A firm that rents service robots to hotels needs a delivery base: a round, self-driving floor robot that carries interchangeable cabinets to guests' doors. Units travel from hotel to hotel by van. Trolleys hit them, people lean on them, drinks are spilled on top, and untrained staff handle them. The depot must be able to replace scuffed covers and the battery with hand tools.

The base works indoors among guests, on carpet and tile. It must see nearly all round with a cabinet on, keep off stairs and return to its dock. Its own emergency stop (IEC 60947-5-5) and the cabinet's must both stop it. If power fails it must hold on a ramp, yet staff must be able to free it without tools or power.

It is a middle-priced product, 300 a year. The maker is a small metalworking shop that assembles by hand and can't pay for large moulding tools.

| Need | Target or limit |
|---|---|
| Load, cabinet included | 40 kg, centred up to 150 mm above the top |
| Existing cabinets | four M6 bolts on a 230 mm square; 24 V socket in a central 50 mm hole |
| Existing docks | two contact strips, 72 and 86 mm above the floor |
| Width; height of top | at most 520 mm; at most 460 mm |
| Empty mass | at most 40 kg |
| Speed | 1 m/s |
| Stop from 1 m/s, loaded, level dry floor | within 0.5 m |
| Ramp, loaded | 1:12, climb and hold |
| Door sill | 8 mm, at reduced speed |
| Running time at 70 W average | 6 h |
| Recharge | within 5 h |
| Forward push, wheels held down on the floor | 300 N at the top, 150 N on the upper cover, no damage |

**Design reasoning**

I start with the loaded base, because the load outweighs the robot. If I aim for 35 kg empty, the gross mass is 75 kg, or 736 N. Up a 1:12 ramp that is 61 N of slope, 22 N of rolling resistance at 3% and 23 N for a gentle 0.3 m/s². The total is about 106 N. For sills and van loading I take three times the static load on wheels and battery.

**Four wheels on the floor, empty or loaded**

A round base that turns on the spot wants two driven wheels on its centre line and a caster at each end. Four wheels on a rigid body rock, and on a sill the drives can hang free. Springing each drive down with a fixed force doesn't work either. The 324 N that the drives need when loaded would leave only 19 N of the empty robot's 343 N on the casters.

So the weight itself has to press the drives down. One rocker plate carries both drives and the rear caster, and the body stands on its pivots and on the front caster. The pivots lie 66 mm behind the drive axle. The front caster touches the floor 145 mm ahead of the axle and the rear one 163 mm behind it. With the weight over the axle, the pivots take 145/211 of it, and the drives take 97/163 of that: 41%. The rocker's own weight and its springs bring it to about 44% loaded.

The rocker swings 5.6° nose down and 5.3° nose up. At the upper end the drives rise 6 mm and the rear caster drops 9 mm, so the drives can stand 10 mm above a line through both casters. Each arm's nose sits between two coil springs, squeezed 15 mm above and 13 mm below. The nose moves less than 12 mm, so neither goes slack. Hard polyurethane buffers inside them end the travel.

The pivots are 81 mm high. Braking force at the floor therefore turns the rocker on to its drives: 113 N × 81 / 163 moves 56 N from the rear caster to the drives. Climbing does the reverse and takes 53 N off them; if the tyres slip on the ramp, the pivots must come lower.

**Drives**

The ramp's 106 N at a 55 mm wheel radius is 2.9 N m per wheel. A bought 24 V hub motor gives 4 N m rated and 8 peak, and 1 m/s is 174 rpm. A geared motor inboard of each wheel loses on room. From the wheel's inner face, 168 mm from the centre, to the battery tray at 81 there are only 87 mm for bearings, gearbox, motor and brake in line. A spring-applied 4 N m brake in each hub holds the ramp, which asks 61 × 0.055 / 2 = 1.7 N m. A knob on the side pulls both brakes off by Bowden cable and latches, with no current needed.

Each axle's flats sit in a slot in a milled aluminium carrier, closed by a 6 mm steel cap. Four M4 screws at 1.2 N m clamp with about 6 kN. The 8 N m peak then shifts the contact by 8 / 6000 = 1.3 mm in all, on flats 9 mm wide, so the joint stays closed.

**Heavy below, light above, a slot between**

The lidar can't go on top, where the cabinet stands, and in a notch in the nose it would see only half the room. I split the body with a 39 mm slot instead, and four 22 mm posts carry everything above. From the front of the slot the posts hide 27°, which leaves 333°. The posts are hollow, so power, stop loops and data rise inside them.

Below the slot the plates are steel: an 8 mm base plate, the 10 mm rocker and a 6 mm lidar plate. Above it, floor plate and deck are 6 mm aluminium. An all-aluminium frame would be lighter, but weight low down is what keeps the base upright. At this volume these plates are laser cut, then tapped and countersunk in jigs, with no tooling beyond that.

Four aluminium columns hold the deck 186 mm above the floor plate. The cabinet's bolts fall 16.6 mm from the columns' axes, so the load hardly bends the deck.

**Covers that will be hit**

Moulded drums 450 mm across need the large tools that the maker can't pay for. Vacuum-formed ABS needs only simple forms, with 1.5° of draft and flanges turned inward. The two lower shells come off one tool, and the rim is the same half used twice. Each lower half is held by four screws from below, so the depot changes only what is scuffed. The small side windows and screw blocks are worth small moulds. A rubber safety edge runs round the front.

**Power, leads and senses**

Six hours at 70 W is 420 Wh. A 25.2 V, 20 Ah pack holds 504 Wh. It hangs on a hatch with four keyholes: slacken the screws, slide the pack 10 mm back off its plug and lower it. The plug's pins float 2 mm, because the stack of bent parts won't set the height closely. Six sprung pins in two rows meet the dock's strips.

The motor driver rides on the rocker, so the motor cables never flex. Three leads and the two brake cables cross to it in bows. Two normally closed stop loops run through the base's button and the cabinet socket. The drives ramp down at 1.5 m/s², and the brakes grip after a second. Floor sensors guard against stairs at up to 0.3 m/s; the base goes faster only where the depth camera sees floor for 0.8 m ahead.

**Putting it together**

The bridge over the front caster is welded to the base plate. The rocker is built on the bench and lowered in nose up, with the return springs slack. The lidar plate closes the lower bay, then come floor plate, computer, rim, shells, upper cover and deck. Deck and rear shell have lead loops that let them stand off 150 mm while they are plugged in. The battery goes in last.

**Against the brief**

- Load 40 kg: 98 N a bolt, 16.6 mm off its column, bends a 16 mm strip of deck to about 17 MPa and the column to 4, where the alloys yield above 150, so both carry it; ride and braking to be tested.
- Cabinet bolts (M6, 230 mm square), socket hole (50 mm) and dock strip heights (pins at 72 and 86 mm): met. Straight from the pack the socket would get up to 29.4 V on charge, where the cabinets expect 24 V, so a converter on the power board holds it at 24 V and gives up to 2 A; to be tested with the cabinets.
- Width 466 mm over the bumper, about 473 mm across the brake knob when it is pulled out; height 412 mm: met, against 520 and 460 mm.
- Mass: estimated at 35 kg of the 40, without skids and scanner; to be weighed with them.
- Speed 1 m/s: the motor's rated 174 rpm gives it; to be tested with a low battery.
- Stop: 1² / (2 × 1.5) = 0.33 m, needing 113 × 0.055 / 2 = 3.1 N m per wheel; to be tested for grip and for delay, which may last 0.16 s. Down a 1:12 ramp, rated torque alone gives about 0.45 m.
- Ramp: climbing needs 2.9 and holding 1.7 of 4 N m; grip is to be tested for both.
- Sill 8 mm: within the rocker's 10 mm. But from a standstill the drives' own push presses the loaded front caster down with some 260 N, so it needs about 0.78 × 260 = 203 N to mount a square edge. That is a grip of about 1 on the 200 N left on the drives, so they will probably slip. The run-up must be worked out and tested, or the caster enlarged.
- Six hours: 7.2 h nominal, to be tested on an aged pack.
- Recharge: 20 Ah at 5 A is 4 h plus the taper; to be tested.
- Pushes: 300 N bends each upper column to about 20 MPa and adds some 180 N to each front post. 150 N on the upper cover bends its four pillars to about 50 MPa; the dent in its 2.5 mm ABS must still be worked out. The whole path is to be tested.
- View: 333° with the lidar alone, to be checked again with the safety-rated scanner in place. Stairs, docking, spills, carpet, trolley knocks and van travel: to be tested.
- Covers and battery by hand tools: held by screws and nuts, but spare shells must come with their blocks, windows, side sensors and bumper already glued on, and spare caps with their light.
- Stops: both buttons are in both loops; to be tested. The base's must be ordered to IEC 60947-5-5, which its parts line doesn't say yet. Release without power or tools: provided, hand force to be tested.
- Cost: not costed; to be priced before release.

The weak spots are mine. Standing free on its brakes, the base can't take a hard lean: a 300 N push at the top is 124 N m, against 736 × 0.113 = 83 N m from the loaded weight about the line from front caster to drive, so the base tips, unless its tyres slide first. I estimate that an empty one lifts its first wheel at about 60 N. Growing to 520 mm would add at most 27 mm to that lever. The empty base could still be tipped, at 343 × 0.140 = 48 N m, and it would take more room in lifts. So slippery skids must go under the base plate's edge, with gaps for the swinging casters, the floor sensors' view and the lower covers' screws, to catch a leaning base and let it slide. Their height has to be worked out and lean-tested, empty and with a cabinet, and costs clearance at sills. The bumper is thin and cushions little, so the sensors must stop the robot first. A safety-rated scanner must therefore join the lidar and open the stop loops by itself, without the computer, watching a shorter stretch as the base slows, or it would bar the way to doors and dock. Its stop must be tested; it costs more, may need a taller slot and must not block the lidar's view. The base has to be raised or laid down to change its battery, which makes that a depot job.

The model below has no skids or safety-rated scanner yet, and both hold up its release.

design.py (build123d, millimetres) builds the pieces and their assembly, and ends with product, the parts list, where each made piece names the folder of its shop programs. Its other words: bodies: what moves as one, the first standing still; joins: how the copies of a body hold; joints: a tree, each at 0 in the pose drawn; stops: copies that meet at the end of a range; couples: gears, screws, belts and cables; rolls: how it runs on the floor; springs: their two ends; cables: drawn only; order: each copy with the way it comes from, and how far; show: about six seconds of the product at work; along: threaded on before the wire is fixed; carries: the load of its use; yearly: how many are made in a year; spec: the ratings, loads, sizes and flows of such a product; drives: what moves each axis; tools: tool points with their payload. Part 1 of 3:

FILE: design.py
"""Round hotel delivery base: two braked hub motors and the rear caster on a sprung rocker, a front caster, a lidar slot and a load deck."""
import math

from build123d import *

# +y is forward; the docking end faces -y. An azimuth counts from the docking end toward +x.

# ---- Skin: outer profiles as (radius, height), from the lower edge up and inward
BODY_R, DRAFT, SEAM = 225, 1.5, 0.2
WALL, RIM_WALL, RING_WALL = 2.5, 2, 2.7
LEAN = math.tan(math.radians(DRAFT))
RIM_Z, RIM_TOP, RIM_R, RIM_CORNER = 45.5, 60, 226, 2.5
LOWER_TOP, UPPER_Z, SHOULDER_Z, CAP_Z, CAP_TOP, TOP_Z = 174, 214, 351, 356, 396, 412
SHELL_CORNER, CAP_CORNER, SKIN_GAP = 4, 3.5, 0.6
RING_TOP = TOP_Z - SKIN_GAP  # a module bears on the deck, never on the ring
FORM_PLAY = 0.1  # room for the trimmed edges and the uneven walls of the formed covers
SEAL_GAP, SEAL_T, SEAL_H = 2, 3, 5  # the ring squeezes a foam strip on the deck's edge by a third
LIDAR_PLATE_R, DECK_R, RIM_IN, UPPER_IN, CAP_IN, CAP_TAB_R = 214, 174, 203, 188, 168, 10  # where the covers' flanges end
RIM_LINE = [(RIM_R + 0.5, RIM_Z), (RIM_R, RIM_TOP), (RIM_IN, RIM_TOP)]
LOWER_LINE = [(BODY_R - FORM_PLAY * LEAN, RIM_TOP + FORM_PLAY), (BODY_R - (LOWER_TOP - RIM_TOP) * LEAN, LOWER_TOP), (LIDAR_PLATE_R + SKIN_GAP, LOWER_TOP)]
UPPER_LINE = [(BODY_R, UPPER_Z), (BODY_R - (SHOULDER_Z - UPPER_Z) * LEAN, SHOULDER_Z), (211, CAP_Z), (UPPER_IN, CAP_Z)]
CAP_LINE = [(210, CAP_Z + SKIN_GAP), (201.5, CAP_TOP), (148, CAP_TOP)]
RING_LINE = [(199, CAP_TOP + FORM_PLAY), (184, RING_TOP), (DECK_R + SEAL_GAP, RING_TOP)]
BUMPER_R, BUMPER_Z, BUMPER_TOP = 233, 51, 72  # it runs on round the front half

# ---- Openings in the skin
DOCK_WINDOW, DOCK_WINDOW_Z, WINDOW_CORNER = (50, 23), 151, 1.6
RANGER_D, RANGER_Z = 13, 126
EYE_D, EYE_Z, EYE_XS = 6, 104, (-50, 0, 50)
PIN_HOLE, PIN_ZS, PIN_XS = 6, (72, 86), (-32, 0, 32)
SONAR_D, SONAR_Z, SONAR_AZ, PANEL_PLAY = 20, 133, 49, 0.5
FRONT_SONARS = [150, 180, 210]  # glass in the path sends their echo back
SIDE_WINDOW, SIDE_CORNER, SIDE_Z = (36, 22), 5, 132
CAMERA_WINDOW, CAMERA_WINDOW_Z, CAMERA_CORNER = (96, 30), 270, 4  # in the front of the upper tier
PANE_T, PANE_LAP = 2, 5
SERVICE_AZ, SERVICE_STEP, SERVICE_Z, SWITCH_D, SOCKET_D = -112, 9, 143, 20, 12  # charge socket, main switch and brake release in a row
SOCKET_AZ, RELEASE_AZ = SERVICE_AZ + SERVICE_STEP, SERVICE_AZ - SERVICE_STEP
BUMPER_AZ, BUMPER_LEAD_Z = 111, 66
FRONT_HOLES = [*[(a, SONAR_Z, SONAR_D + PANEL_PLAY) for a in FRONT_SONARS], (SERVICE_AZ, SERVICE_Z, SWITCH_D + PANEL_PLAY),
               (RELEASE_AZ, SERVICE_Z, SWITCH_D + PANEL_PLAY), (SOCKET_AZ, SERVICE_Z, SOCKET_D + PANEL_PLAY), (BUMPER_AZ, BUMPER_LEAD_Z, 6)]
STOP_AZ, STOP_Z, STOP_D = SERVICE_AZ, 375, 22.5  # IEC 60947-5-1 hole in the cap, where the button stays inside the rim's circle
BLOCK_R, BLOCK_AZS, BLOCK_W, BLOCK_H, BOSS_H = 211, (-78, -24, 24, 78), 24, 22, 9
LIMITER_D, LIMITER_HOLE, LIMITER_FLANGE, LIMITER_L = 6, 6.2, (12, 1), WALL + FORM_PLAY  # the covers' screws tighten on these sleeves, not on the ABS

# ---- Holes for metric screws
CLEAR = {3: 3.4, 4: 4.5, 5: 5.5, 6: 6.6}
SMA = 6.35  # the antennas' thread, 1/4-36
PITCH = {3: 0.5, 4: 0.7, 5: 0.8, 6: 1, SMA: 0.7, 12: 1, 16: 1.5, 20: 1, 22: 1.5}
SINK = {4: 8.96, 5: 11.2}  # ISO 10642 heads
CLINCH_HOLE, CLINCH_SHANK, CLINCH_D, CLINCH_H, CLINCH_THREAD = 8.7, 8.75, 11, 9, 7.5  # blind M6 nuts
THREAD_DEPTH, DRILL_DEPTH, LEAD_IN = 14, 17, 0.5

# ---- Frame. The chassis under the slot is steel and keeps the base upright; the plates above it are aluminium
BASE_T, PLATE, SHEET = 8, 6, 2  # the base plate; the bridge and the upper plates; the brackets
EDGE_BREAK = 0.4  # on the face of each large plate that lies open to the hand
BASE_R, BASE_TOP = 222, RIM_TOP - RIM_WALL
BASE_Z = BASE_TOP - BASE_T
BRIDGE_Z, BRIDGE_X, BRIDGE_Y, BRIDGE_L, BRIDGE_BEND = 100, 81, 126, 68, 8
TONGUE_HALF = [(68, BRIDGE_Y), (68, 172), (34, 196)]  # the top reaches on over the front caster, beyond the legs
BRIDGE_TOP = BRIDGE_Z + PLATE
BRIDGE_LINE = [(-BRIDGE_X, BASE_TOP), (-BRIDGE_X, BRIDGE_Z + PLATE / 2), (BRIDGE_X, BRIDGE_Z + PLATE / 2), (BRIDGE_X, BASE_TOP)]
TAB_PITCH, TAB_W, TAB_H, TAB_PLAY = 40, 20, 6, 0.5
SLOT_Z = LOWER_TOP + 1
LIDAR_PLATE_Z = SLOT_Z - PLATE
FLOOR_R, FLOOR_TOP = 221, UPPER_Z + PLATE
DECK_T = 6
DECK_Z = TOP_Z - DECK_T
SPACER_D, PILLAR_D, PILLAR_R, CAP_SCREW_R = 16, 10, 197, 162
LOWER_SPACER_AT, UPPER_SPACER_X, UPPER_SPACER_Y = [(102, -162), (137, 137)], 100, 122
MODULE_SQUARE, MODULE_HOLE, MODULE_SCREWS, MODULE_FLANGE, MODULE_FLANGE_T, MODULE_CUP = 230, 50, 46, 62, 3, (38, 4)
O_RING, O_GROOVE, CAP_SQUEEZE = (52, 1.5), (2.1, 1.15), 0.4

# ---- Posts
POST_D, FOOT_D, FOOT_H, POST_H = 22, 35, 4, UPPER_Z - SLOT_Z
POSTS = [(118, -101), (-118, -101), (128, 98), (-128, 98)]
SPIGOT_D, SPIGOT_L, SPIGOT_PLAIN, POST_BORE, SPIGOT_HOLE = 16, 15, 3, 10, 16.5
COVER, COVER_T, COVER_Z, COVER_AZ, COVER_SEAT, COVER_CORNER = (8, 30), 1, 21.5, 45, 9.2, 2
FEED_SLOT = (5, 25)  # for drawing the harness through

# ---- Wheels
TYRE_D, TYRE_W, TYRE_CROWN, TRACK = 110, 28, 20, 364
AXLE_Z, WHEEL_X = TYRE_D / 2, TRACK / 2
CASTER_D, CASTER_W, TRAIL = 75, 25, 20
CASTER_BOLTS, CASTER_PLATE, CASTER_PLATE_T, SWEEP_R = 46, 60, 2.5, 63
REAR_Y, FRONT_Y = -143, 165  # the casters' swivels, on the centre line
CASTERS = {"rear": REAR_Y, "front": FRONT_Y}
SIDES = {"right": 1, "left": -1}

# ---- Rocker. It carries both drives and the rear caster; the body stands on the front caster and on the rocker's low pivots.
# Braking turns the rocker on to its drives. They bear 48% of the weight empty and 44% laden, and travel 10 up and down on sills and ramps.
# With 40 kg on the deck all wheels stay down up to 2.5 m/s2 of braking, and 2.1 rearward or sideways.
PIVOT_Y, ROCKER_Z, ROCKER_T, ROCKER_CORNER = -66, BRIDGE_Z, 10, 6
ROCKER_HALF = [(126, -90), (126, -42), (112, -42), (112, 70), (164, 70), (164, -106), (70, -160), (35, -177)]
ROCKER_TOP = ROCKER_Z + ROCKER_T
PILLOW_X, PILLOW_H, PILLOW_W, PILLOW_L, PILLOW_FOOT, PILLOW_BOLTS = 136, 19, 16, 71, 5, 56  # pillow block KP001, hung under the rocker
PIVOT_Z, PIVOT_D, PIVOT_L, PIVOT_SEAT, COLLAR_D, COLLAR_L = ROCKER_Z - PILLOW_H, 12, 40, 11.98, 18, 20
PIVOT_X, PIVOT_BAR, PIVOT_SCREWS = 112, (20, 30), 16
# The nose of each arm lies between two springs of 2.6 N/mm, which both stay loaded over the whole travel and draw the body back level.
# The upper one is the stronger and preloads the drive. Hard polyurethane buffers inside them centre them and end the travel.
SPRING_Y, DRIVE_SPRING_X, RETURN_SPRING_X, SPRING_D, SPRING_WIRE, SPRING_COILS = 50, 148, 140, 26.5, 2.2, 6.5
DRIVE_SPRING_L, DRIVE_SPRING_FREE, RETURN_SPRING_L, RETURN_SPRING_FREE = LIDAR_PLATE_Z - ROCKER_TOP, 74, ROCKER_Z - BASE_TOP, 55
BUFFER_D, BUFFER_TIP, BUFFER_H, BUFFER_STUD, SEAT_T = 20, 12, 24, 6, 6
AXLE_D, AXLE_AF, CLAMP_GAP, AXLE_SLOT, CLAMP_T = 15, 12, 0.3, 15.1, 6  # the cap's screws are tightened to 1.2 N m
CARRIER_X, CARRIER, CARRIER_CORNER, CARRIER_SCREWS, CLAMP_SCREWS = 142, (28, 38), 2, (16, 22), (14, 24)
WHEEL_SLOT, WHEEL_SLOT_X, CARRIER_NOTCH, NOTCH_CORNER = (44, 124), 177, (98, 33), 17  # the wheels swing 3 fore and aft
FRONT_NOTCH_R, RIM_NOTCH_Y = 59, 163

# ---- Brake release. A knob beside the main switch pulls a lever on each motor by a Bowden cable, and latches. It needs no current
LEVER_L, LEVER_T, LEVER_HUB, LEVER_TIP, LEVER_PLAY, LEVER_SWING = 24, 3, 16, 8, 0.2, 35
RELEASE_STROKE, RELEASE_DEPTH, RELEASE_OUTLET, SHEATH_D, SHEATH_BEND, WIRE_D, ADJUSTER_H = 14, 44, 3.5, 4, 25, 1.2, 10
AXLE_END_X = CARRIER_X - CARRIER[0] / 2 - 2
LEVER_X = AXLE_END_X - LEVER_PLAY - LEVER_T / 2

# ---- Lower bay
BATTERY, BATTERY_Y, MAT, MAT_T, MAT_CORNER, MAT_Y = (156, 100, 104), 14, (140, 30), 5, 5, 32
MAT_FITTED = 3.5  # the straps squeeze the foam by 30%
TRAY_W, TRAY_L, TRAY_H, TRAY_Z = 162, 142, 20, BASE_Z
BATTERY_Z = TRAY_Z + SHEET + MAT_FITTED
STRAP_X, STRAP_W, STRAP_SCREW_Y = 45, 20, 63
# The pack goes up over the four slackened screws, one way round only, and slides forward on to its plug; it hangs on their heads until it is slid back again
SLIDE, KEYHOLE_D, HATCH_SCREW_AT, GRIP_D, GRIP_X = 10, 11, [(92, -30), (92, 74)], 24, 30
BAY, BAY_Y = (TRAY_W + 4, TRAY_L + SLIDE + 4), BATTERY_Y - SLIDE / 2
HATCH, HATCH_T, HATCH_CORNER = (206, 170), 3, 6
PLUG, PLUG_NOSE, PLUG_FOOT, PLUG_SCREWS, PLUG_GAP = (40, 25, 16), (28, 9, 14), (16, 3), (12, 100), 0.5
PLUG_FLOAT = 2  # the room round nose and sleeves, and how far the pins float: straps, base plate and bridge set the pack's height within 1.75
PLUG_Y, PLUG_Z = BATTERY_Y + BATTERY[1] / 2 + PLUG_GAP + PLUG[1] / 2, BRIDGE_TOP + PLUG[2] / 2
CONTACT_D, CONTACT_L, CONTACT_ROOT, CONTACT_X, CONTACT_SLEEVE = 4, 14, 6, 6, 6  # two pins in the plug's nose enter the pack's sleeves
CONTACT_POINT, CONTACT_FUNNEL = 1.4, 0.6  # a pin's point and a sleeve's funnel together gather the whole float
CHANNEL_X, CLIP_Y, CLIP_TAB, CLIP_T, CLIP_W, MOTOR_CABLE_D = 92, -100, 9, 1.2, 10, 6  # the leads run between battery and pivot posts
CLIP_Z = ROCKER_TOP + CLIP_T + MOTOR_CABLE_D / 2
DRIVER, DRIVER_Y, DRIVER_HOLES = (104, 64, 30), -122, (114, 44)
BOARD_T, BOARD_HOLE, BOARD_CORNER = 1.6, 3.2, 3
POWER_BOARD, POWER_HOLES, POWER_Y, POWER_LIFT = (176, 80), (124, 60), 132, 10
CONVERTER, CONVERTER_AT = (51, 26, 11), (35, 5)  # on the power board; it holds the module's supply at 24 V
CONTROL_BOARD, CONTROL_HOLES, CONTROL_AT, CONTROL_LIFT = (96, 80), (86, 70), (148, -10), 8  # it hangs face down under the lidar plate
POWER_Z, CONTROL_Z = BRIDGE_TOP + POWER_LIFT, LIDAR_PLATE_Z - CONTROL_LIFT
POWER_SOCKETS = {"battery": (-88, 2), "driver": (88, 4), "dock": (-4, -33), "switch": (-81, -33), "charger": (-81, -21), "release": (-81, -11),
                 "stop": (-78, 17), "upper bay": (-78, 31), "module stop": (-44, 35), "signals": (-10, 5), "control": (80, -23)}
CONTROL_SOCKETS = {"power": (20, -34), "dock": (-5, -34), "rear cliffs": (-21, -34), "left bus": (-42, -22), "right bus": (-42, -8), "front bus": (-42, 6),
                   "bumper": (-42, 18), "front cliffs": (-24, 35), "host": (-8, 35), "driver": (42, 20), "light": (42, -16)}
# The cliff sensors look out and down at 45 deg and meet the floor beyond the rim, outside every wheel. They stop the robot from 0.3 m/s,
# its speed in reverse and wherever the depth camera doesn't see floor for 0.8 m ahead.
CLIFF_R, FRONT_CLIFFS, REAR_CLIFFS = 195, [120, 153, 207, 240], [45, -45]
TAIL_R, TAIL_CASE = 211.5, (26, 9, 7)  # a flat one on the centre line sees the floor 100 behind the rear caster
CLIFF, CLIFF_NOSE, CLIFF_HOLE, CLIFF_SCREWS = (28, 13, 14), (20, 7, BASE_T + 2), (22, 9), 37
LIDAR_Y, LIDAR_Z, LIDAR_BODY, LIDAR_HEAD_D, LIDAR_TOP, LIDAR_SCREWS = 154, 156, (46, 46, 22), 36, 195, 32  # it scans 11 over the plate and 7 over the posts' feet, 333 deg in all
STAND_IN, STAND_OUT, STAND_W, STAND_SCREWS = 27, 48, 46, (80, 30)
HOLDER_FACE, HOLDER_T, HOLDER_HALF, HOLDER_NECK, HOLDER_Z, HOLDER_SHOULDER = -212, 6, 58, 27, 66, 124
HOLDER_FOOT, HOLDER_RIB, HOLDER_RIB_Z, HOLDER_SCREWS, GLUE_PLAY = (30, 6), 4, 94, (14, -185), 0.2
PIN_WALL, PIN_STUD = 3, 10  # under the ribs the holder is thinner, so that the rear caster clears the pins' nuts when the buffers give
HOLDER_BACK, PIN_BACK = HOLDER_FACE + HOLDER_T, HOLDER_FACE + PIN_WALL
DOCK_CAMERA_SCREWS, DOCK_CAMERA_T, LENS_D, EYE_BODY_D, RANGER_BODY_D = 36, 3.6, 14, 5, 12
BUS_BAR, BUS_T, BUS_LUG_X, THIN_NUT = (100, 10), 1.5, 46, 2
BUS_BACK = PIN_BACK + THIN_NUT + BUS_T  # each bar is clamped between two nuts, metal on metal

# ---- Upper bay
CAMERA, CAMERA_Y, CAMERA_Z, CAMERA_TILT, CAMERA_SCREWS = (90, 25, 25), 186, 290, 25, 45  # it sees the floor from 0.2 m ahead, and stairs in time to stop from 1 m/s
BRACKET_W, BRACKET_FOOT_Y, BRACKET_OVER, BRACKET_SCREWS = 60, 128, 11, (18, 138)
COMPUTER, COMPUTER_Y, COMPUTER_SCREWS = (150, 120, 48), 30, (162, 80)
ROUTER, ROUTER_Y, ROUTER_SCREWS = (100, 68, 24), -150, (112, 40)  # its sockets are 78 from the computer's
ANTENNA_AT, ANTENNA_L, SMA_L = (35, -20), 96, 8  # on the router, behind the plastic shell
FAN, FAN_T, FAN_X, FAN_SCREWS = 60, 12, -150, 50
SPEAKER_AT, SPEAKER_SCREWS, OUTLET_AT = (150, 35), 44, (150, -35)
DECK_PLUG, DECK_PLUG_X, DECK_PLUG_SCREWS = (20, 44, 20), -105, 54
VENT, VENT_PITCH, VENT_COUNT = (36, 4.5), 9, 5


def grid(w, h, x=0, y=0):
    """The four corners of a hole pattern about (x, y)."""
    return [(x + i * w / 2, y + j * h / 2) for j in (-1, 1) for i in (1, -1)]


def both_sides(*points):
    """Each point on the right, and its twin on the left."""
    return [(s * x, y) for x, y in points for s in SIDES.values()]


def polar(r, azimuth):
    return r * math.sin(math.radians(azimuth)), -r * math.cos(math.radians(azimuth))


def cross(r, turn=0):
    return [polar(r, a + turn) for a in (0, 90, 180, 270)]


def on_wall(azimuth, z, depth=0):
    """A plane on a tier or on the cap, depth under its outside: z outward, y up the wall."""
    (r0, z0), (r1, z1) = next(line[:2] for line in (CAP_LINE, UPPER_LINE, LOWER_LINE) if z > line[0][1])
    lean = (r0 - r1) / (z1 - z0)
    out = Vector(*polar(1, azimuth), lean).normalized()
    return Plane(Vector(*polar(r0 - (z - z0) * lean, azimuth), z) - out * depth, x_dir=(*polar(1, azimuth + 90), 0), z_dir=out)


def facing_dock(x, y, z):
    """A plane with z toward the dock and y up."""
    return Plane((x, y, z), x_dir=(1, 0, 0), z_dir=(0, -1, 0))


def on_camera(depth=0):
    """A plane on the depth camera's back, or depth behind it: z the way it looks."""
    return Plane(Location((0, CAMERA_Y, CAMERA_Z), (-90 - CAMERA_TILT, 0, 0))).offset(-depth)


# ---- Hole patterns that several pieces share
LOWER_SPACERS, PIVOTS, CARRIERS = both_sides(*LOWER_SPACER_AT), both_sides((PIVOT_X, PIVOT_Y)), both_sides((CARRIER_X, 0))
PIVOT_HOLES = [(x, y + s * PIVOT_SCREWS / 2) for x, y in PIVOTS for s in (-1, 1)]
PILLOW_HOLES = [(x, y + s * PILLOW_BOLTS / 2) for x, y in both_sides((PILLOW_X, PIVOT_Y)) for s in (-1, 1)]
CARRIER_HOLES = [p for at in CARRIERS for p in grid(*CARRIER_SCREWS, *at)]
UPPER_SPACERS, PILLARS = grid(2 * UPPER_SPACER_X, 2 * UPPER_SPACER_Y), cross(PILLAR_R, 45)
REAR_CASTER_HOLES, FRONT_CASTER_HOLES = (grid(CASTER_BOLTS, CASTER_BOLTS, 0, y) for y in (REAR_Y, FRONT_Y))
BLOCKS = [a + half for half in (0, 180) for a in BLOCK_AZS]
DRIVE_SPRINGS, RETURN_SPRINGS, ADJUSTERS = (both_sides(p) for p in ((DRIVE_SPRING_X, SPRING_Y), (RETURN_SPRING_X, SPRING_Y), (LEVER_X, LEVER_L)))
TABS = grid(2 * BRIDGE_X, TAB_PITCH, 0, BRIDGE_Y)
STRAP_HOLES, GRIP_HOLES = grid(2 * STRAP_X, 2 * STRAP_SCREW_Y, 0, BATTERY_Y), both_sides((GRIP_X, BATTERY_Y))
CLIFFS = FRONT_CLIFFS + REAR_CLIFFS
CLIFF_HOLES = [(x + dx, y + dy) for a in CLIFFS for x, y in [polar(CLIFF_R, a)] for s in (-1, 1) for dx, dy in [polar(s * CLIFF_SCREWS / 2, a + 90)]]
CLIFF_HOLES += both_sides((CLIFF_SCREWS / 2, -TAIL_R))
HOLDER_HOLES, BRACKET_HOLES, PLUG_HOLES, CLIP_HOLES = (both_sides(p) for p in (HOLDER_SCREWS, BRACKET_SCREWS, PLUG_SCREWS, (CHANNEL_X - CLIP_TAB, CLIP_Y)))
POWER_FEET, CONTROL_FEET, DRIVER_FEET = grid(*POWER_HOLES, 0, POWER_Y), grid(*CONTROL_HOLES, *CONTROL_AT), grid(*DRIVER_HOLES, 0, DRIVER_Y)
UNIT_HOLES = grid(*COMPUTER_SCREWS, 0, COMPUTER_Y) + grid(*ROUTER_SCREWS, 0, ROUTER_Y)
FAN_HOLES, SPEAKER_HOLES = grid(FAN_SCREWS, FAN_SCREWS, FAN_X), grid(SPEAKER_SCREWS, SPEAKER_SCREWS, *SPEAKER_AT)
DECK_PLUG_HOLES = [(DECK_PLUG_X, s * DECK_PLUG_SCREWS / 2) for s in (-1, 1)]
CLAMP_HOLES = grid(*CLAMP_SCREWS)
REAR_SONARS = [SONAR_AZ, -SONAR_AZ]
SONARS = REAR_SONARS + FRONT_SONARS
# Tapped, countersunk and plain holes of the plates, by thread size
BASE_TAPS = {3: CLIFF_HOLES, 5: both_sides(*HATCH_SCREW_AT), 6: RETURN_SPRINGS}
BASE_SINKS, BASE_PLAIN = {5: LOWER_SPACERS + PIVOT_HOLES}, {4: [polar(BLOCK_R, a) for a in BLOCKS]}
HATCH_TAPS = {4: STRAP_HOLES}
BRIDGE_TAPS = {3: POWER_FEET + PLUG_HOLES, 5: FRONT_CASTER_HOLES}
ROCKER_TAPS, ROCKER_SINKS = {3: DRIVER_FEET + CLIP_HOLES, 4: RETURN_SPRINGS, 5: REAR_CASTER_HOLES, 6: PILLOW_HOLES + DRIVE_SPRINGS + ADJUSTERS}, {5: CARRIER_HOLES}
STAND_HOLES = grid(*STAND_SCREWS, 0, LIDAR_Y)
LIDAR_PLATE_TAPS, LIDAR_PLATE_SINKS = {3: CONTROL_FEET, 4: STAND_HOLES + HOLDER_HOLES, 6: DRIVE_SPRINGS}, BASE_SINKS
FLOOR_TAPS = {3: FAN_HOLES + SPEAKER_HOLES + DECK_PLUG_HOLES, 4: UNIT_HOLES + BRACKET_HOLES}
FLOOR_SINKS = {4: PILLARS, 5: UPPER_SPACERS}
DECK_TAPS, DECK_SINKS = {3: grid(MODULE_SCREWS, MODULE_SCREWS), 4: cross(CAP_SCREW_R)}, {5: UPPER_SPACERS}


# ================================================================ Sketches and features that pieces share
def turned(points):
    """A (radius, height) outline, to be revolved about z."""
    with BuildSketch(Plane.XZ) as outline:
        Polygon(*points, align=None)
    return outline.sketch


def inset(line, wall):
    """The line one wall to the left of the given one; it starts level with it."""
    points = [Vector(*p) for p in line]
    normals = [Vector(a.Y - b.Y, b.X - a.X).normalized() for a, b in zip(points, points[1:])]
    middle = [p + (m + n) * (wall / (1 + m.dot(n))) for p, m, n in zip(points[1:], normals, normals[1:])]
    return [points[0] + Vector(wall / normals[0].X, 0), *middle, points[-1] + normals[-1] * wall]


def formed_wall(line, corner, wall):
    """The section of a vacuum-formed cover."""
    with BuildSketch(Plane.XZ) as section:
        with BuildLine():
            outer = FilletPolyline(*line, radius=corner)
            inner = FilletPolyline(*inset(line, wall), radius=corner - wall)
            Line(outer @ 0, inner @ 0)
            Line(outer @ 1, inner @ 1)
        make_face()
    return section.sketch


def folded(plane, middle, t, radius):
    """The section of a folded sheet, from the corners of its middle line."""
    points = [Vector(*p) for p in middle]
    normals = [Vector(a.Y - b.Y, b.X - a.X).normalized() for a, b in zip(points, points[1:])]
    shifts = [v * (t / 2) for v in (normals[0], *((m + n) / (1 + m.dot(n)) for m, n in zip(normals, normals[1:])), normals[-1])]
    with BuildSketch(plane) as section:
        Polygon(*[p - s for p, s in zip(points, shifts)], *[p + s for p, s in zip(points, shifts)][::-1], align=None)
        for p, s, m, n in zip(points[1:], shifts[1:], normals, normals[1:]):
            inward = s if m.cross(n).Z > 0 else -s
            for corner, r in ((p + inward, radius), (p - inward, radius + t)):
                fillet(section.vertices().sort_by_distance(corner)[0], r)
    return section.sketch


def broken(part, below=False):
    """Breaks all edges of a plate's top, or of its underside."""
    with BuildPart() as plate:
        add(part)
        chamfer(plate.faces().sort_by(Axis.Z)[0 if below else -1].edges(), EDGE_BREAK)
    return plate.part


def drilled(part, z, taps=None, sinks=None, plain=None, below=False):
    """Tapped, plain and countersunk holes through a plate, from its face at z."""
    with BuildPart() as plate:
        add(part)
        for d, points in [*(taps or {}).items(), *[(CLEAR[size], points) for size, points in (plain or {}).items()]]:
            with Locations(*[(*p, z) for p in points]):
                Hole(d / 2, ROCKER_T + 1)
        for size, points in (sinks or {}).items():
            with Locations(*[Location((*p, z), (180 * below, 0, 0)) for p in points]):
                CounterSinkHole(CLEAR[size] / 2, SINK[size] / 2, counter_sink_angle=90)
    return plate.part


def tapped_end(size):
    """A blind tapped hole from z = 0 upward, with its lead-in and the drill's point."""
    r, core = size / 2, (size - PITCH[size]) / 2
    point = core / math.tan(math.radians(59))
    return [(0, DRILL_DEPTH + point), (core, DRILL_DEPTH), (core, THREAD_DEPTH), (r, THREAD_DEPTH), (r, 0.2), (r + 0.2, 0)]


def column(outside, size):
    """The outline of a round column, tapped at both ends."""
    end, length = tapped_end(size), outside[-1][1]
    return turned(end + outside + [(r, length - z) for r, z in end[::-1]])


def bar(d, length):
    return [(d / 2 - LEAD_IN, 0), (d / 2, LEAD_IN), (d / 2, length - LEAD_IN), (d / 2 - LEAD_IN, length)]


# ================================================================ Skin
def lower_half():
    """Half of the lower tier, with the notches for the side windows."""
    with BuildPart() as shell:
        revolve(formed_wall(LOWER_LINE, SHELL_CORNER, WALL), Axis.Z)
        split(bisect_by=Plane.XZ.offset(SEAM))
        with BuildSketch(Plane.YZ):
            with Locations((0, SIDE_Z)):
                RectangleRounded(*SIDE_WINDOW, SIDE_CORNER)
        extrude(amount=BODY_R, both=True, mode=Mode.SUBTRACT)
    return shell.part


def make_rear_shell():
    with BuildPart() as shell:
        add(lower_half())
        with BuildSketch(Plane.XZ):
            with Locations((0, DOCK_WINDOW_Z)):
                RectangleRounded(*DOCK_WINDOW, WINDOW_CORNER)
            with Locations((0, RANGER_Z)):
                Circle(RANGER_D / 2)
            with Locations(*[(x, EYE_Z) for x in EYE_XS]):
                Circle(EYE_D / 2)
            with Locations(*[(x, z) for z in PIN_ZS for x in PIN_XS]):
                Circle(PIN_HOLE / 2)
        extrude(amount=BODY_R, mode=Mode.SUBTRACT)
        with Locations(*[on_wall(a, SONAR_Z) for a in REAR_SONARS]):
            Hole((SONAR_D + PANEL_PLAY) / 2, 2 * WALL)
    return shell.part


def make_front_shell():
    """From the same tool as the rear shell; it is fitted turned by 180 degrees."""
    with BuildPart() as shell:
        add(lower_half())
        for azimuth, z, d in FRONT_HOLES:
            with Locations(on_wall(azimuth + 180, z)):
                Hole(d / 2, 2 * WALL)
    return shell.part


def make_upper_shell():
    with BuildPart() as shell:
        revolve(formed_wall(UPPER_LINE, SHELL_CORNER, WALL), Axis.Z)
        with Locations(*[(*p, CAP_Z) for p in PILLARS]):
            Hole(LIMITER_HOLE / 2, 2 * WALL)
        with BuildSketch(Plane.XZ):
            with Locations((0, CAMERA_WINDOW_Z)):
                RectangleRounded(*CAMERA_WINDOW, CAMERA_CORNER)
        extrude(amount=-BODY_R, mode=Mode.SUBTRACT)
    return shell.part


def cap_opening():
    """The opening in the cap's flange leaves four tabs for the screws to the deck."""
    with BuildSketch() as opening:
        Circle(CAP_IN)
        with Locations(*cross(CAP_SCREW_R + CAP_TAB_R / 5)):
            Circle(CAP_TAB_R, mode=Mode.SUBTRACT)
        fillet([v for v in opening.vertices() if min(abs(v.X), abs(v.Y)) > 1], SHELL_CORNER)
    return opening.sketch


def make_cap():
    with BuildPart() as cap:
        revolve(formed_wall(CAP_LINE, CAP_CORNER, WALL), Axis.Z)
        extrude(cap_opening(), TOP_Z, dir=(0, 0, 1), mode=Mode.SUBTRACT)
        with Locations(*[(*p, CAP_TOP) for p in cross(CAP_SCREW_R)]):
            Hole(LIMITER_HOLE / 2, 2 * WALL)
        with Locations(on_wall(STOP_AZ, STOP_Z)):
            Hole(STOP_D / 2, 2 * WALL)
    return cap.part


def make_light_ring():
    with BuildPart() as ring:
        revolve(formed_wall(RING_LINE, SHELL_CORNER, RING_WALL), Axis.Z)
    return ring.part


def rim_opening():
    """The rim's flange keeps clear of the swinging casters."""
    with BuildSketch() as opening:
        Circle(RIM_IN)
        with Locations((0, RIM_NOTCH_Y), (0, -RIM_NOTCH_Y)):
            Circle(FRONT_NOTCH_R)
    return opening.sketch


def make_rim():
    with BuildPart() as rim:
        revolve(formed_wall(RIM_LINE, RIM_CORNER, RIM_WALL), Axis.Z)
        extrude(rim_opening(), RIM_TOP + 1, dir=(0, 0, 1), mode=Mode.SUBTRACT)
        split(bisect_by=Plane.XZ.offset(SEAM))
        with Locations(*[(*polar(BLOCK_R, a), RIM_TOP) for a in BLOCK_AZS]):
            Hole(CLEAR[4] / 2, 2 * RIM_WALL)
    return rim.part


def inside_r(z):
    return BODY_R - WALL - (z - (UPPER_Z if z > UPPER_Z else RIM_TOP)) * LEAN


def pane(window, z):
    """A dark pane that passes infrared, bent hot to the inside of the shell; the middle of its outer face is the origin."""
    r, w, h = inside_r(z), window[0] + 2 * PANE_LAP, window[1] + 2 * PANE_LAP
    arc = math.degrees(w / (r - PANE_T / 2))
    with BuildPart() as glass:
        with BuildSketch(Plane.XZ):
            with BuildLine():
                outer = CenterArc((0, -r), r, 90 - arc / 2, arc)
                inner = CenterArc((0, -r), r - PANE_T, 90 - arc / 2, arc)
                Line(outer @ 0, inner @ 0)
                Line(outer @ 1, inner @ 1)
            make_face()
        extrude(amount=h / 2, both=True)
    return glass.part


def make_dock_window():
    return pane(DOCK_WINDOW, DOCK_WINDOW_Z)


def make_camera_window():
    return pane(CAMERA_WINDOW, CAMERA_WINDOW_Z)


SIDE_BACK, SIDE_PROUD, SIDE_WALL, SIDE_LAP, SIDE_PLAY = -5, 2.5, 2, 4, 0.4


def side_pocket():
    w, h = (s - 2 * SIDE_WALL - 2 * SIDE_PLAY for s in SIDE_WINDOW)
    with BuildPart() as pocket:
        with BuildSketch(Plane.XY.offset(SIDE_BACK)):
            RectangleRounded(w, h, SIDE_CORNER - SIDE_WALL)
        extrude(amount=SIDE_PROUD - SIDE_WALL - SIDE_BACK, taper=1)
        fillet(pocket.faces().sort_by(Axis.Z)[-1].edges(), SIDE_WALL / 4)
    return pocket.part


def make_side_window():
    """Infrared window on the seam of the lower shells; its flange laps behind both."""
    w, h = SIDE_WINDOW
    r = inside_r(SIDE_Z)
    with BuildPart() as window:
        with BuildSketch(Plane.XY.offset(SIDE_BACK)):
            RectangleRounded(w + 2 * SIDE_LAP, h + 2 * SIDE_LAP, SIDE_CORNER)
        extrude(amount=-SIDE_BACK, taper=1)
        with Locations((0, 0, -WALL - r)):
            Cylinder(r, 2 * h, rotation=(90, 0, 0), mode=Mode.INTERSECT)
        with BuildSketch(Plane.XY.offset(SIDE_BACK)):
            RectangleRounded(w - 2 * SIDE_PLAY, h - 2 * SIDE_PLAY, SIDE_CORNER)
        extrude(amount=SIDE_PROUD - SIDE_BACK, taper=1)
        fillet(window.faces().sort_by(Axis.Z)[-1].edges(), SIDE_WALL)
        fillet(max((f for f in window.faces() if f.inner_wires()), key=lambda f: f.area).inner_wires()[0].edges(), SIDE_PLAY)
        add(side_pocket(), mode=Mode.SUBTRACT)
    return window.part


BOSS_D, INSERT_D, INSERT_L, INSERT_HOLE = 10, 5, 8, (5.08, 4.91)  # the catalogue's hole for an M4 heat-set insert, with draft
BLOCK_LIP = BOSS_D / 2 + 1.5  # from the screw to the foot's free inner edge, which takes the gate


def insert_hole():
    return lathed([(0, 0), (INSERT_HOLE[0] / 2, 0), (INSERT_HOLE[1] / 2, BOSS_H), (0, BOSS_H)])


def make_shell_block():
    """Glued inside a lower shell; the screw from below holds shell and rim. The wall lies toward -y."""
    r, r_top, lip = inside_r(RIM_TOP), inside_r(RIM_TOP + BLOCK_H), BLOCK_R - BOSS_D
    with BuildPart() as block:
        with BuildSketch(Plane.YZ.shift_origin((0, BLOCK_R, 0))) as section:
            Polygon((lip, 0), (r, 0), (r_top, BLOCK_H), (r_top - 2, BLOCK_H), (r - 3, WALL), (lip, WALL), align=None)
            fillet(section.vertices().sort_by_distance((r - 3, WALL))[0], 1.5)
        revolve(axis=Axis((0, BLOCK_R, 0), (0, 0, 1)))
        with BuildSketch():
            with Locations((0, BLOCK_LIP)):
                Rectangle(BLOCK_W, 3 * BOSS_D, align=(Align.CENTER, Align.MAX))
        extrude(amount=BLOCK_H, taper=1.5, mode=Mode.INTERSECT)
        with BuildSketch() as boss:  # with its rib to the wall
            Circle(BOSS_D / 2)
            Rectangle(2.2, r - BLOCK_R - 1.5, align=(Align.CENTER, Align.MAX))
            fillet(boss.vertices().filter_by_position(Axis.Y, -BOSS_D / 2, -1), 1)
        extrude(amount=BOSS_H, taper=1.5)
        fillet(block.edges(Select.NEW).filter_by_position(Axis.Z, 1, BLOCK_H), 0.7)
        add(insert_hole(), mode=Mode.SUBTRACT)
    return block.part


# ================================================================ Frame
def base_blank():
    with BuildSketch() as blank:
        Circle(BASE_R)
        with Locations((0, FRONT_Y + BASE_R / 2)):
            SlotCenterToCenter(BASE_R, 2 * FRONT_NOTCH_R, rotation=90, mode=Mode.SUBTRACT)
        fillet(blank.vertices().group_by(Axis.Y)[-1], PLATE)
        with Locations((0, REAR_Y)):
            Circle(SWEEP_R, mode=Mode.SUBTRACT)
        with Locations((0, CLIFF_HOLE[1] / 2 - TAIL_R)):  # the tail sensor's notch opens into the caster's room
            RectangleRounded(CLIFF_HOLE[0], 2 * CLIFF_HOLE[1], 2, mode=Mode.SUBTRACT)
        with Locations((0, BAY_Y)):
            RectangleRounded(*BAY, 2, mode=Mode.SUBTRACT)
        with Locations(*both_sides((WHEEL_SLOT_X, 0))):
            RectangleRounded(*WHEEL_SLOT, NOTCH_CORNER, mode=Mode.SUBTRACT)
        with Locations(*both_sides(((WHEEL_SLOT_X + CARRIER_NOTCH[0]) / 2, 0))):
            RectangleRounded(WHEEL_SLOT_X - CARRIER_NOTCH[0], 2 * CARRIER_NOTCH[1], NOTCH_CORNER, mode=Mode.SUBTRACT)
        with Locations(*TABS):
            Rectangle(PLATE + TAB_PLAY, TAB_W + TAB_PLAY, mode=Mode.SUBTRACT)
        for azimuth in CLIFFS:
            with Locations(polar(CLIFF_R, azimuth)):
                RectangleRounded(*CLIFF_HOLE, 2, rotation=azimuth, mode=Mode.SUBTRACT)
    return blank.sketch


def make_base_plate():
    with BuildPart() as plate:
        extrude(base_blank(), BASE_T, dir=(0, 0, 1))
    return drilled(broken(drilled(plate.part, BASE_T, BASE_TAPS, plain=BASE_PLAIN), below=True), 0, sinks=BASE_SINKS, below=True)


def hatch_blank():
    with BuildSketch() as blank:
        with Locations((0, BAY_Y)):
            RectangleRounded(*HATCH, HATCH_CORNER)
        for x, y in BASE_TAPS[5]:  # keyholes
            with Locations((x, y + SLIDE / 2)):
                SlotCenterToCenter(SLIDE, CLEAR[5], rotation=90, mode=Mode.SUBTRACT)
            with Locations((x, y + SLIDE)):
                Circle(KEYHOLE_D / 2, mode=Mode.SUBTRACT)
        with Locations(*GRIP_HOLES):
            Circle(GRIP_D / 2, mode=Mode.SUBTRACT)
    return blank.sketch


def make_battery_hatch():
    with BuildPart() as hatch:
        extrude(hatch_blank(), HATCH_T, dir=(0, 0, 1))
    return drilled(hatch.part, HATCH_T, HATCH_TAPS)


def mirrored_outline(half, corner):
    """A plate's outline from its right half, with round corners."""
    with BuildSketch() as blank:
        Polygon(*half, *[(-x, y) for x, y in half[::-1]], align=None)
        fillet(blank.vertices(), corner)
    return blank.sketch


def make_caster_bridge():
    """A channel over the front caster; it also carries the power board and the battery's plug."""
    with BuildPart() as bridge:
        extrude(folded(Plane.XZ.offset(-BRIDGE_Y), BRIDGE_LINE, PLATE, BRIDGE_BEND), BRIDGE_L / 2, both=True)
        with BuildSketch(Plane.XY.offset(BRIDGE_Z)):
            add(mirrored_outline(TONGUE_HALF, PLATE))
        extrude(amount=PLATE)
        with Locations(*[(*p, BASE_TOP - TAB_H / 2) for p in TABS]):
            Box(PLATE, TAB_W, TAB_H)
    return drilled(bridge.part, BRIDGE_TOP, BRIDGE_TAPS)


def lidar_plate_blank():
    with BuildSketch() as blank:
        Circle(LIDAR_PLATE_R)
        with Locations(*POSTS):
            Circle(SPIGOT_HOLE / 2, mode=Mode.SUBTRACT)
        with Locations((0, LIDAR_Y)):
            RectangleRounded(LIDAR_BODY[0] + 2, LIDAR_BODY[1] + 2, 6, mode=Mode.SUBTRACT)
    return blank.sketch


def make_lidar_plate():
    with BuildPart() as plate:
        extrude(lidar_plate_blank(), PLATE, dir=(0, 0, 1))
    return drilled(broken(drilled(plate.part, PLATE, LIDAR_PLATE_TAPS)), PLATE, sinks=LIDAR_PLATE_SINKS)


def floor_blank():
    with BuildSketch() as blank:
        Circle(FLOOR_R)
        with Locations(*POSTS):
            Circle(SPIGOT_HOLE / 2, mode=Mode.SUBTRACT)
        with Locations((FAN_X, 0), OUTLET_AT, SPEAKER_AT):  # air in, air out, sound
            with GridLocations(0, VENT_PITCH, 1, VENT_COUNT):
                SlotOverall(*VENT, mode=Mode.SUBTRACT)
    return blank.sketch


def make_floor_plate():
    with BuildPart() as plate:
        extrude(floor_blank(), PLATE, dir=(0, 0, 1))
    return drilled(broken(drilled(plate.part, PLATE, FLOOR_TAPS), below=True), 0, sinks=FLOOR_SINKS, below=True)


def deck_blank():
    with BuildSketch() as blank:
        Circle(DECK_R)
        Circle(MODULE_HOLE / 2, mode=Mode.SUBTRACT)
    return blank.sketch


def make_deck():
    with BuildPart() as deck:
        extrude(deck_blank(), DECK_T, dir=(0, 0, 1))
        with Locations(*grid(MODULE_SQUARE, MODULE_SQUARE)):
            Hole(CLINCH_HOLE / 2)
    return drilled(broken(drilled(deck.part, DECK_T, DECK_TAPS)), DECK_T, sinks=DECK_SINKS)


LOWER_SPACER_L, UPPER_SPACER_L, PILLAR_L = LIDAR_PLATE_Z - BASE_TOP, DECK_Z - FLOOR_TOP, CAP_Z - LIMITER_L - FLOOR_TOP


def make_lower_spacer():
    with BuildPart() as spacer:
        revolve(column(bar(SPACER_D, LOWER_SPACER_L), 5), Axis.Z)
    return spacer.part


def make_upper_spacer():
    with BuildPart() as spacer:
        revolve(column(bar(SPACER_D, UPPER_SPACER_L), 5), Axis.Z)
    return spacer.part


def make_shell_pillar():
    with BuildPart() as pillar:
        revolve(column(bar(PILLAR_D, PILLAR_L), 4), Axis.Z)
    return pillar.part


def make_post():
    """Hollow, for the harness; M16 x 1.5 spigots pass through both plates."""
    bore, spigot, low, high = POST_BORE / 2, SPIGOT_D / 2, -SPIGOT_L, POST_H + SPIGOT_L
    with BuildPart() as post:
        revolve(turned([(bore, low + LEAD_IN), (bore + LEAD_IN, low), (spigot - 1, low), (spigot, low + 1), (spigot, 0), (FOOT_D / 2, 0),
                        (FOOT_D / 2, FOOT_H), (POST_D / 2, FOOT_H), (POST_D / 2, POST_H), (spigot, POST_H), (spigot, high - 1),
                        (spigot - 1, high), (bore + LEAD_IN, high), (bore, high - LEAD_IN)]), Axis.Z)
        with BuildSketch(facing_dock(0, -COVER_SEAT, COVER_Z)):
            RectangleRounded(*COVER, COVER_CORNER)
        extrude(amount=POST_D, mode=Mode.SUBTRACT)
        with BuildSketch(facing_dock(0, 0, COVER_Z)):
            SlotOverall(FEED_SLOT[1], FEED_SLOT[0], rotation=90)
        extrude(amount=POST_D, mode=Mode.SUBTRACT)
    return post.part


def make_post_cover():
    with BuildPart() as cover:
        with BuildSketch():
            RectangleRounded(COVER[0] - PANEL_PLAY, COVER[1] - PANEL_PLAY, COVER_CORNER)
        extrude(amount=COVER_T)
    return cover.part


# ================================================================ Rocker
def rocker_blank():
    return mirrored_outline(ROCKER_HALF, ROCKER_CORNER)


def make_rocker_plate():
    with BuildPart() as plate:
        extrude(rocker_blank(), ROCKER_T, dir=(0, 0, 1))
    return drilled(plate.part, ROCKER_T, ROCKER_TAPS, ROCKER_SINKS)


def rocker_limit(edge_z, face_z):
    """How far the rocker turns until the far edge of a buffer's tip meets a face, both as they lie on a level floor."""
    reach, rise = SPRING_Y - PIVOT_Y + BUFFER_TIP / 2, edge_z - PIVOT_Z
    return round(math.degrees(math.asin((face_z - PIVOT_Z) / math.hypot(reach, rise)) - math.atan2(rise, reach)), 1)


def coil(length):
    return ring(SPRING_D, SPRING_D - 2 * SPRING_WIRE, length)


def make_drive_spring():
    return coil(DRIVE_SPRING_L)


def make_return_spring():
    return coil(RETURN_SPRING_L)


def make_spring_seat():
    """Under the rocker's nose: it centres a return spring, and meets the buffer inside it."""
    with BuildPart() as seat:
        Cylinder(BUFFER_D / 2, SEAT_T, align=ON_FLOOR)
    return drilled(seat.part, 0, sinks={4: [(0, 0)]}, below=True)


def blind_tap(size):
    return lathed(tapped_end(size) + [(0, 0)])


def make_pivot_post():
    """Bright flat bar; it stands between base plate and lidar plate, and holds a pivot pin."""
    with BuildPart() as post:
        with BuildSketch():
            Rectangle(*PIVOT_BAR)
        extrude(amount=LOWER_SPACER_L)
        with Locations(Location((PIVOT_BAR[0] / 2, 0, PIVOT_Z - BASE_TOP), (0, 90, 0))):
            CounterSinkHole(PIVOT_SEAT / 2, PIVOT_D / 2 + LEAD_IN, PIVOT_BAR[0], counter_sink_angle=90)
        with Locations(*[Location((0, s * PIVOT_SCREWS / 2, z), (turn, 0, 0)) for s in (-1, 1) for z, turn in ((0, 0), (LOWER_SPACER_L, 180))]):
            add(blind_tap(5), mode=Mode.SUBTRACT)
    return post.part


NOSE_Z, CARRIER_TOP = CLAMP_GAP - AXLE_AF / 2, ROCKER_Z - AXLE_Z


def carrier_plan():
    with BuildSketch() as plan:
        RectangleRounded(*CARRIER, CARRIER_CORNER)
    return plan.sketch


def make_wheel_carrier():
    """The origin is on the motor's axle, which lies along x in the slot underneath."""
    with BuildPart() as carrier:
        with BuildSketch(Plane.XY.offset(NOSE_Z)):
            add(carrier_plan())
        extrude(amount=CARRIER_TOP - NOSE_Z)
        Box(CARRIER[0], AXLE_SLOT, AXLE_AF, mode=Mode.SUBTRACT)
        with Locations(*[(*p, NOSE_Z) for p in CLAMP_HOLES]):
            add(blind_tap(4), mode=Mode.SUBTRACT)
        with Locations(*[Location((*p, CARRIER_TOP), (180, 0, 0)) for p in grid(*CARRIER_SCREWS)]):
            add(blind_tap(5), mode=Mode.SUBTRACT)
    return carrier.part


def make_axle_cap():
    with BuildPart() as cap:
        extrude(carrier_plan(), CLAMP_T, dir=(0, 0, 1))
    return drilled(cap.part, 0, sinks={4: CLAMP_HOLES}, below=True)


# ================================================================ Brackets and boards
HALF = SHEET / 2
TRAY_LINE = [(s * (TRAY_W / 2 - HALF), z) for s, z in ((-1, TRAY_H), (-1, HALF), (1, HALF), (1, TRAY_H))]
STRAP_LEG, STRAP_RISE = BATTERY[1] / 2 + 0.5 + HALF, MAT_FITTED + BATTERY[2] + HALF

STRAP_LINE = [(-TRAY_L / 2, HALF), (-STRAP_LEG, HALF), (-STRAP_LEG, STRAP_RISE), (STRAP_LEG, STRAP_RISE), (STRAP_LEG, HALF), (TRAY_L / 2, HALF)]
STAND_LEG, STAND_RISE = STAND_IN + HALF, LIDAR_PLATE_Z - LIDAR_Z - HALF
STAND_LINE = [(-STAND_OUT, STAND_RISE), (-STAND_LEG, STAND_RISE), (-STAND_LEG, -HALF), (STAND_LEG, -HALF), (STAND_LEG, STAND_RISE), (STAND_OUT, STAND_RISE)]
BRACKET_HEEL_Y = on_camera(HALF).origin.Y - (on_camera(HALF).origin.Z - FLOOR_TOP - HALF) * math.tan(math.radians(CAMERA_TILT))
BRACKET_LINE = [(BRACKET_FOOT_Y, FLOOR_TOP + HALF), (BRACKET_HEEL_Y, FLOOR_TOP + HALF), tuple(on_camera(HALF).from_local_coords((0, -BRACKET_OVER, 0)))[1:]]
TRAY_HOLES = [(x, y - BATTERY_Y, d) for d, points in ((CLEAR[4], STRAP_HOLES), (GRIP_D, GRIP_HOLES)) for x, y in points]


def make_battery_tray():
    with BuildPart() as tray:
        extrude(folded(Plane.XZ, TRAY_LINE, SHEET, SHEET), TRAY_L / 2, both=True)
        for x, y, d in TRAY_HOLES:
            with Locations((x, y)):
                Hole(d / 2)
    return tray.part


def make_battery_mat():
    with BuildPart() as mat:
        with BuildSketch():
            RectangleRounded(*MAT, MAT_CORNER)
        extrude(amount=MAT_T)
    return mat.part


def make_battery_strap():
    with BuildPart() as strap:
        extrude(folded(Plane.YZ, STRAP_LINE, SHEET, SHEET), STRAP_W / 2, both=True)
        with Locations((0, STRAP_SCREW_Y), (0, -STRAP_SCREW_Y)):
            Hole(CLEAR[4] / 2)
    return strap.part


def make_lidar_stand():
    """Hangs under the lidar plate, so that the whole optical head stands in the slot."""
    with BuildPart() as stand:
        extrude(folded(Plane.XZ, STAND_LINE, SHEET, SHEET), STAND_W / 2, both=True)
        with Locations(*grid(LIDAR_SCREWS, LIDAR_SCREWS)):
            Hole(CLEAR[3] / 2)
        with Locations(*grid(*STAND_SCREWS)):
            Hole(CLEAR[4] / 2)
    return stand.part


def make_camera_bracket():
    with BuildPart() as bracket:
        extrude(folded(Plane.YZ, BRACKET_LINE, SHEET, SHEET), BRACKET_W / 2, both=True)
        with Locations(*[(*p, FLOOR_TOP) for p in BRACKET_HOLES]):
            Hole(CLEAR[4] / 2, 2 * SHEET)
        with Locations(on_camera()):
            with Locations(*both_sides((CAMERA_SCREWS / 2, 0))):
                Hole(CLEAR[3] / 2, 2 * SHEET)
    return bracket.part


def make_dock_holder():
    """Carries all that looks or reaches through the docking end; it hangs under the lidar plate, clear of the rocker and its caster."""
    length, t = HOLDER_FOOT
    foot_z = LIDAR_PLATE_Z - t
    with BuildPart() as holder:
        with BuildSketch(facing_dock(0, HOLDER_BACK, 0)) as wall:
            with Locations((0, HOLDER_Z)):
                Rectangle(2 * HOLDER_HALF, HOLDER_SHOULDER - HOLDER_Z, align=(Align.CENTER, Align.MIN))
                Rectangle(2 * HOLDER_NECK, LIDAR_PLATE_Z - HOLDER_Z, align=(Align.CENTER, Align.MIN))
            fillet(wall.vertices().filter_by_position(Axis.Y, HOLDER_Z, HOLDER_SHOULDER), 5)
        extrude(amount=HOLDER_T)
        with BuildSketch(facing_dock(0, HOLDER_BACK, HOLDER_Z)):
            Rectangle(2 * HOLDER_HALF, HOLDER_RIB_Z - HOLDER_Z, align=(Align.CENTER, Align.MIN))
        extrude(amount=HOLDER_T - PIN_WALL, mode=Mode.SUBTRACT)
        with BuildSketch(Plane.XY.offset(foot_z)):
            with Locations((0, HOLDER_BACK + length / 2)):
                Rectangle(2 * HOLDER_NECK, length)
        extrude(amount=t)
        with BuildSketch(Plane.YZ.offset(HOLDER_NECK - HOLDER_RIB), Plane.YZ.offset(-HOLDER_NECK)):
            Polygon((HOLDER_BACK, HOLDER_RIB_Z), (HOLDER_BACK + length, foot_z), (HOLDER_BACK, foot_z), align=None)
        extrude(amount=HOLDER_RIB)
        with BuildSketch(facing_dock(0, HOLDER_BACK, 0)):
            for d, points in ((CLEAR[4], [(x, z) for z in PIN_ZS for x in PIN_XS]), (EYE_BODY_D + GLUE_PLAY, [(x, EYE_Z) for x in EYE_XS]), (RANGER_BODY_D + GLUE_PLAY, [(0, RANGER_Z)]),
                              (LENS_D + 1, [(0, DOCK_WINDOW_Z)]), (2.3, [(s * DOCK_CAMERA_SCREWS / 2, DOCK_WINDOW_Z) for s in (-1, 1)])):
                with Locations(*points):
                    Circle(d / 2)
        extrude(amount=HOLDER_T, mode=Mode.SUBTRACT)
        with Locations(*[(*p, LIDAR_PLATE_Z) for p in HOLDER_HOLES]):
            Hole(CLEAR[4] / 2, t)
    return holder.part


def make_bus_bar():
    with BuildPart() as strip:
        with BuildSketch():
            RectangleRounded(*BUS_BAR, 2)
            with Locations(*[(x, 0) for x in PIN_XS]):
                Circle(CLEAR[4] / 2, mode=Mode.SUBTRACT)
            with Locations((-BUS_LUG_X, 0)):  # the lead is soldered in here, beside the caster's sweep
                Circle(1.25, mode=Mode.SUBTRACT)
        extrude(amount=BUS_T)
    return strip.part


def board(size, holes):
    with BuildPart() as pcb:
        with BuildSketch():
            RectangleRounded(*size, BOARD_CORNER)
            with Locations(*grid(*holes)):
                Circle(BOARD_HOLE / 2, mode=Mode.SUBTRACT)
        extrude(amount=BOARD_T)
    return pcb.part


def make_power_board():
    return board(POWER_BOARD, POWER_HOLES)


def make_control_board():
    return board(CONTROL_BOARD, CONTROL_HOLES)


# ================================================================ Bought units, to usual catalogue sizes
ON_FLOOR = (Align.CENTER, Align.CENTER, Align.MIN)
HUB_RIM_R, HUB_GAP_R, HUB_STACK, HUB_SIDE, BEARING = 49, 44, 21, 2.5, (15, 24, 5)  # bearings 6802-2RS
POLES, MAGNET_T, AIR_GAP, STACK_Z, CORE_IN, WEB_T = 30, 2, 0.3, -12, 27, 4  # N40H magnets round a core of insulated M400-50A sheets
TEETH, TOOTH_W, COIL_IN, COIL_OUT, COIL_MOUTH, COIL_END, LINER_T = 27, 5, 30, 42.5, 2, 2, 0.2  # 30 turns of 0.63 wire a tooth, class F, in star
DRUM_IN, STACK_TOP, COVER_GAP = HUB_GAP_R + MAGNET_T, STACK_Z + HUB_STACK, 0.5
HUB_HALF, AXLE_SHOULDER = TYRE_W / 2, CARRIER_X + CARRIER[0] / 2 - WHEEL_X
AXLE_END, AXLE_BORE, BORE_END = AXLE_END_X - WHEEL_X, 9, -3
DISH_R, DISH_Z, BRAKE_IN, LINING_T, BRAKE_GAP = 36, -HUB_HALF - 10, 17, 2, 0.15  # the brake lies in a dish on the inner side; drawn released
BRAKE_R, LINING_IN, ARMATURE_TOP = 35, 28, -15
LINING_Z, BEARING_ZS = DISH_Z + HUB_SIDE, (DISH_Z + 1, HUB_HALF - 2 - BEARING[2])
BRAKE_Z = LINING_Z + LINING_T + BRAKE_GAP


def lathed(points):
    with BuildPart() as part:
        revolve(turned(points), Axis.Z)
    return part.part


def ring(d, bore, h):
    with BuildPart() as part:
        with BuildSketch():
            Circle(d / 2)
            Circle(bore / 2, mode=Mode.SUBTRACT)
        extrude(amount=h)
    return part.part


def wheel_body(d, w, crown):
    """A narrow wheel about z, with an elliptical tread."""
    with BuildPart() as wheel:
        with BuildSketch(Plane.XZ):
            with Locations((d / 2 - crown, 0)):
                Ellipse(crown, w / 2)
                Rectangle(d, w, align=(Align.MAX, Align.CENTER))
            split(bisect_by=Plane.YZ)
        revolve(axis=Axis.Z)
    return wheel.part


def coil_slots(liner=0):
    """The room between the core's parallel teeth, less a liner."""
    with BuildSketch(Plane.XY.offset(STACK_Z)) as slots:
        Circle(COIL_OUT - liner)
        Circle(COIL_IN + liner, mode=Mode.SUBTRACT)
        with PolarLocations(COIL_OUT, TEETH):
            Rectangle(COIL_OUT - CORE_IN, TOOTH_W + 2 * liner, align=(Align.MAX, Align.CENTER), mode=Mode.SUBTRACT)
    return slots.sketch


def make_hub_stator():
    """Hollow axle with two flats, web and slotted core."""
    r, bore, hub, core = AXLE_D / 2, AXLE_BORE / 2, BEARING_ZS[1], HUB_GAP_R - AIR_GAP
    with BuildPart() as stator:  # the core's sheets are drawn in one with the web
        revolve(turned([(bore, AXLE_END), (r, AXLE_END), (r, AXLE_SHOULDER), (9.5, AXLE_SHOULDER), (9.5, BEARING_ZS[0]), (r, BEARING_ZS[0]), (r, BRAKE_Z + 2), (9, BRAKE_Z + 2), (9, 0),
                        (CORE_IN, 0), (CORE_IN, STACK_Z), (core, STACK_Z), (core, STACK_TOP), (CORE_IN, STACK_TOP), (CORE_IN, WEB_T),
                        (9, WEB_T), (9, hub), (r, hub), (r, hub + BEARING[2]), (0, hub + BEARING[2]), (0, BORE_END), (bore, BORE_END)]), Axis.Z)
        with Locations(*[(0, s * (AXLE_AF / 2 + 2), AXLE_END) for s in (-1, 1)]):
            Box(AXLE_D, 4, AXLE_SHOULDER - AXLE_END, align=ON_FLOOR, mode=Mode.SUBTRACT)
        extrude(coil_slots(), HUB_STACK, dir=(0, 0, 1), mode=Mode.SUBTRACT)
        with Locations((0, 0, STACK_Z)):
            with PolarLocations(core, TEETH, 180 / TEETH):
                Box(4, COIL_MOUTH, HUB_STACK, align=ON_FLOOR, mode=Mode.SUBTRACT)
    return stator.part


def make_hub_winding():
    """The coils' sides in the slots, and their ends on both faces of the core."""
    inner, outer = COIL_IN + LINER_T, COIL_OUT - LINER_T
    with BuildPart() as winding:  # the ends of all coils are drawn as two rings
        extrude(coil_slots(LINER_T), HUB_STACK, dir=(0, 0, 1))
        for z, end in ((STACK_Z, -COIL_END), (STACK_TOP, COIL_END)):
            revolve(turned([(inner, z), (outer, z), (outer, z + end / 2), (outer - 1, z + end), (inner + 1, z + end), (inner, z + end / 2)]), Axis.Z)
    return winding.part


def make_hub_encoder():
    return ring(42, 28, 2.5)


def make_hub_brake():
    """Magnet body, coil, springs and armature, on the axle."""
    body = CORE_IN - COVER_GAP
    return lathed([(BRAKE_IN, BRAKE_Z), (BRAKE_R, BRAKE_Z), (BRAKE_R, ARMATURE_TOP), (body, ARMATURE_TOP), (body, 0), (9, 0), (9, BRAKE_Z + 2), (BRAKE_IN, BRAKE_Z + 2)])


def make_brake_lever():
    """The brake's hand release. Its sleeve lies in the axle, round the motor's cable; turned either way, it draws the armature off the lining."""
    with BuildPart() as lever:  # the ball ramp that the sleeve turns inside the brake is left out
        with BuildSketch(Plane.XY.offset(AXLE_END - LEVER_PLAY)):
            Circle(LEVER_HUB / 2)
            SlotCenterPoint((LEVER_L / 2, 0), (LEVER_L, 0), LEVER_TIP)
        extrude(amount=-LEVER_T)
        with BuildSketch(Plane.XY.offset(AXLE_END - LEVER_PLAY)):
            Circle(AXLE_BORE / 2 - 0.04)
        extrude(amount=BORE_END - AXLE_END)
        Hole(MOTOR_CABLE_D / 2 + 0.25)
        with Locations((LEVER_L, 0)):  # for the wire's nipple
            Hole(1.5)
    return lever.part


def make_hub_lining():
    return ring(2 * BRAKE_R, 2 * LINING_IN, LINING_T)


def make_hub_bearing():
    return ring(BEARING[1], BEARING[0] + 0.1, BEARING[2])
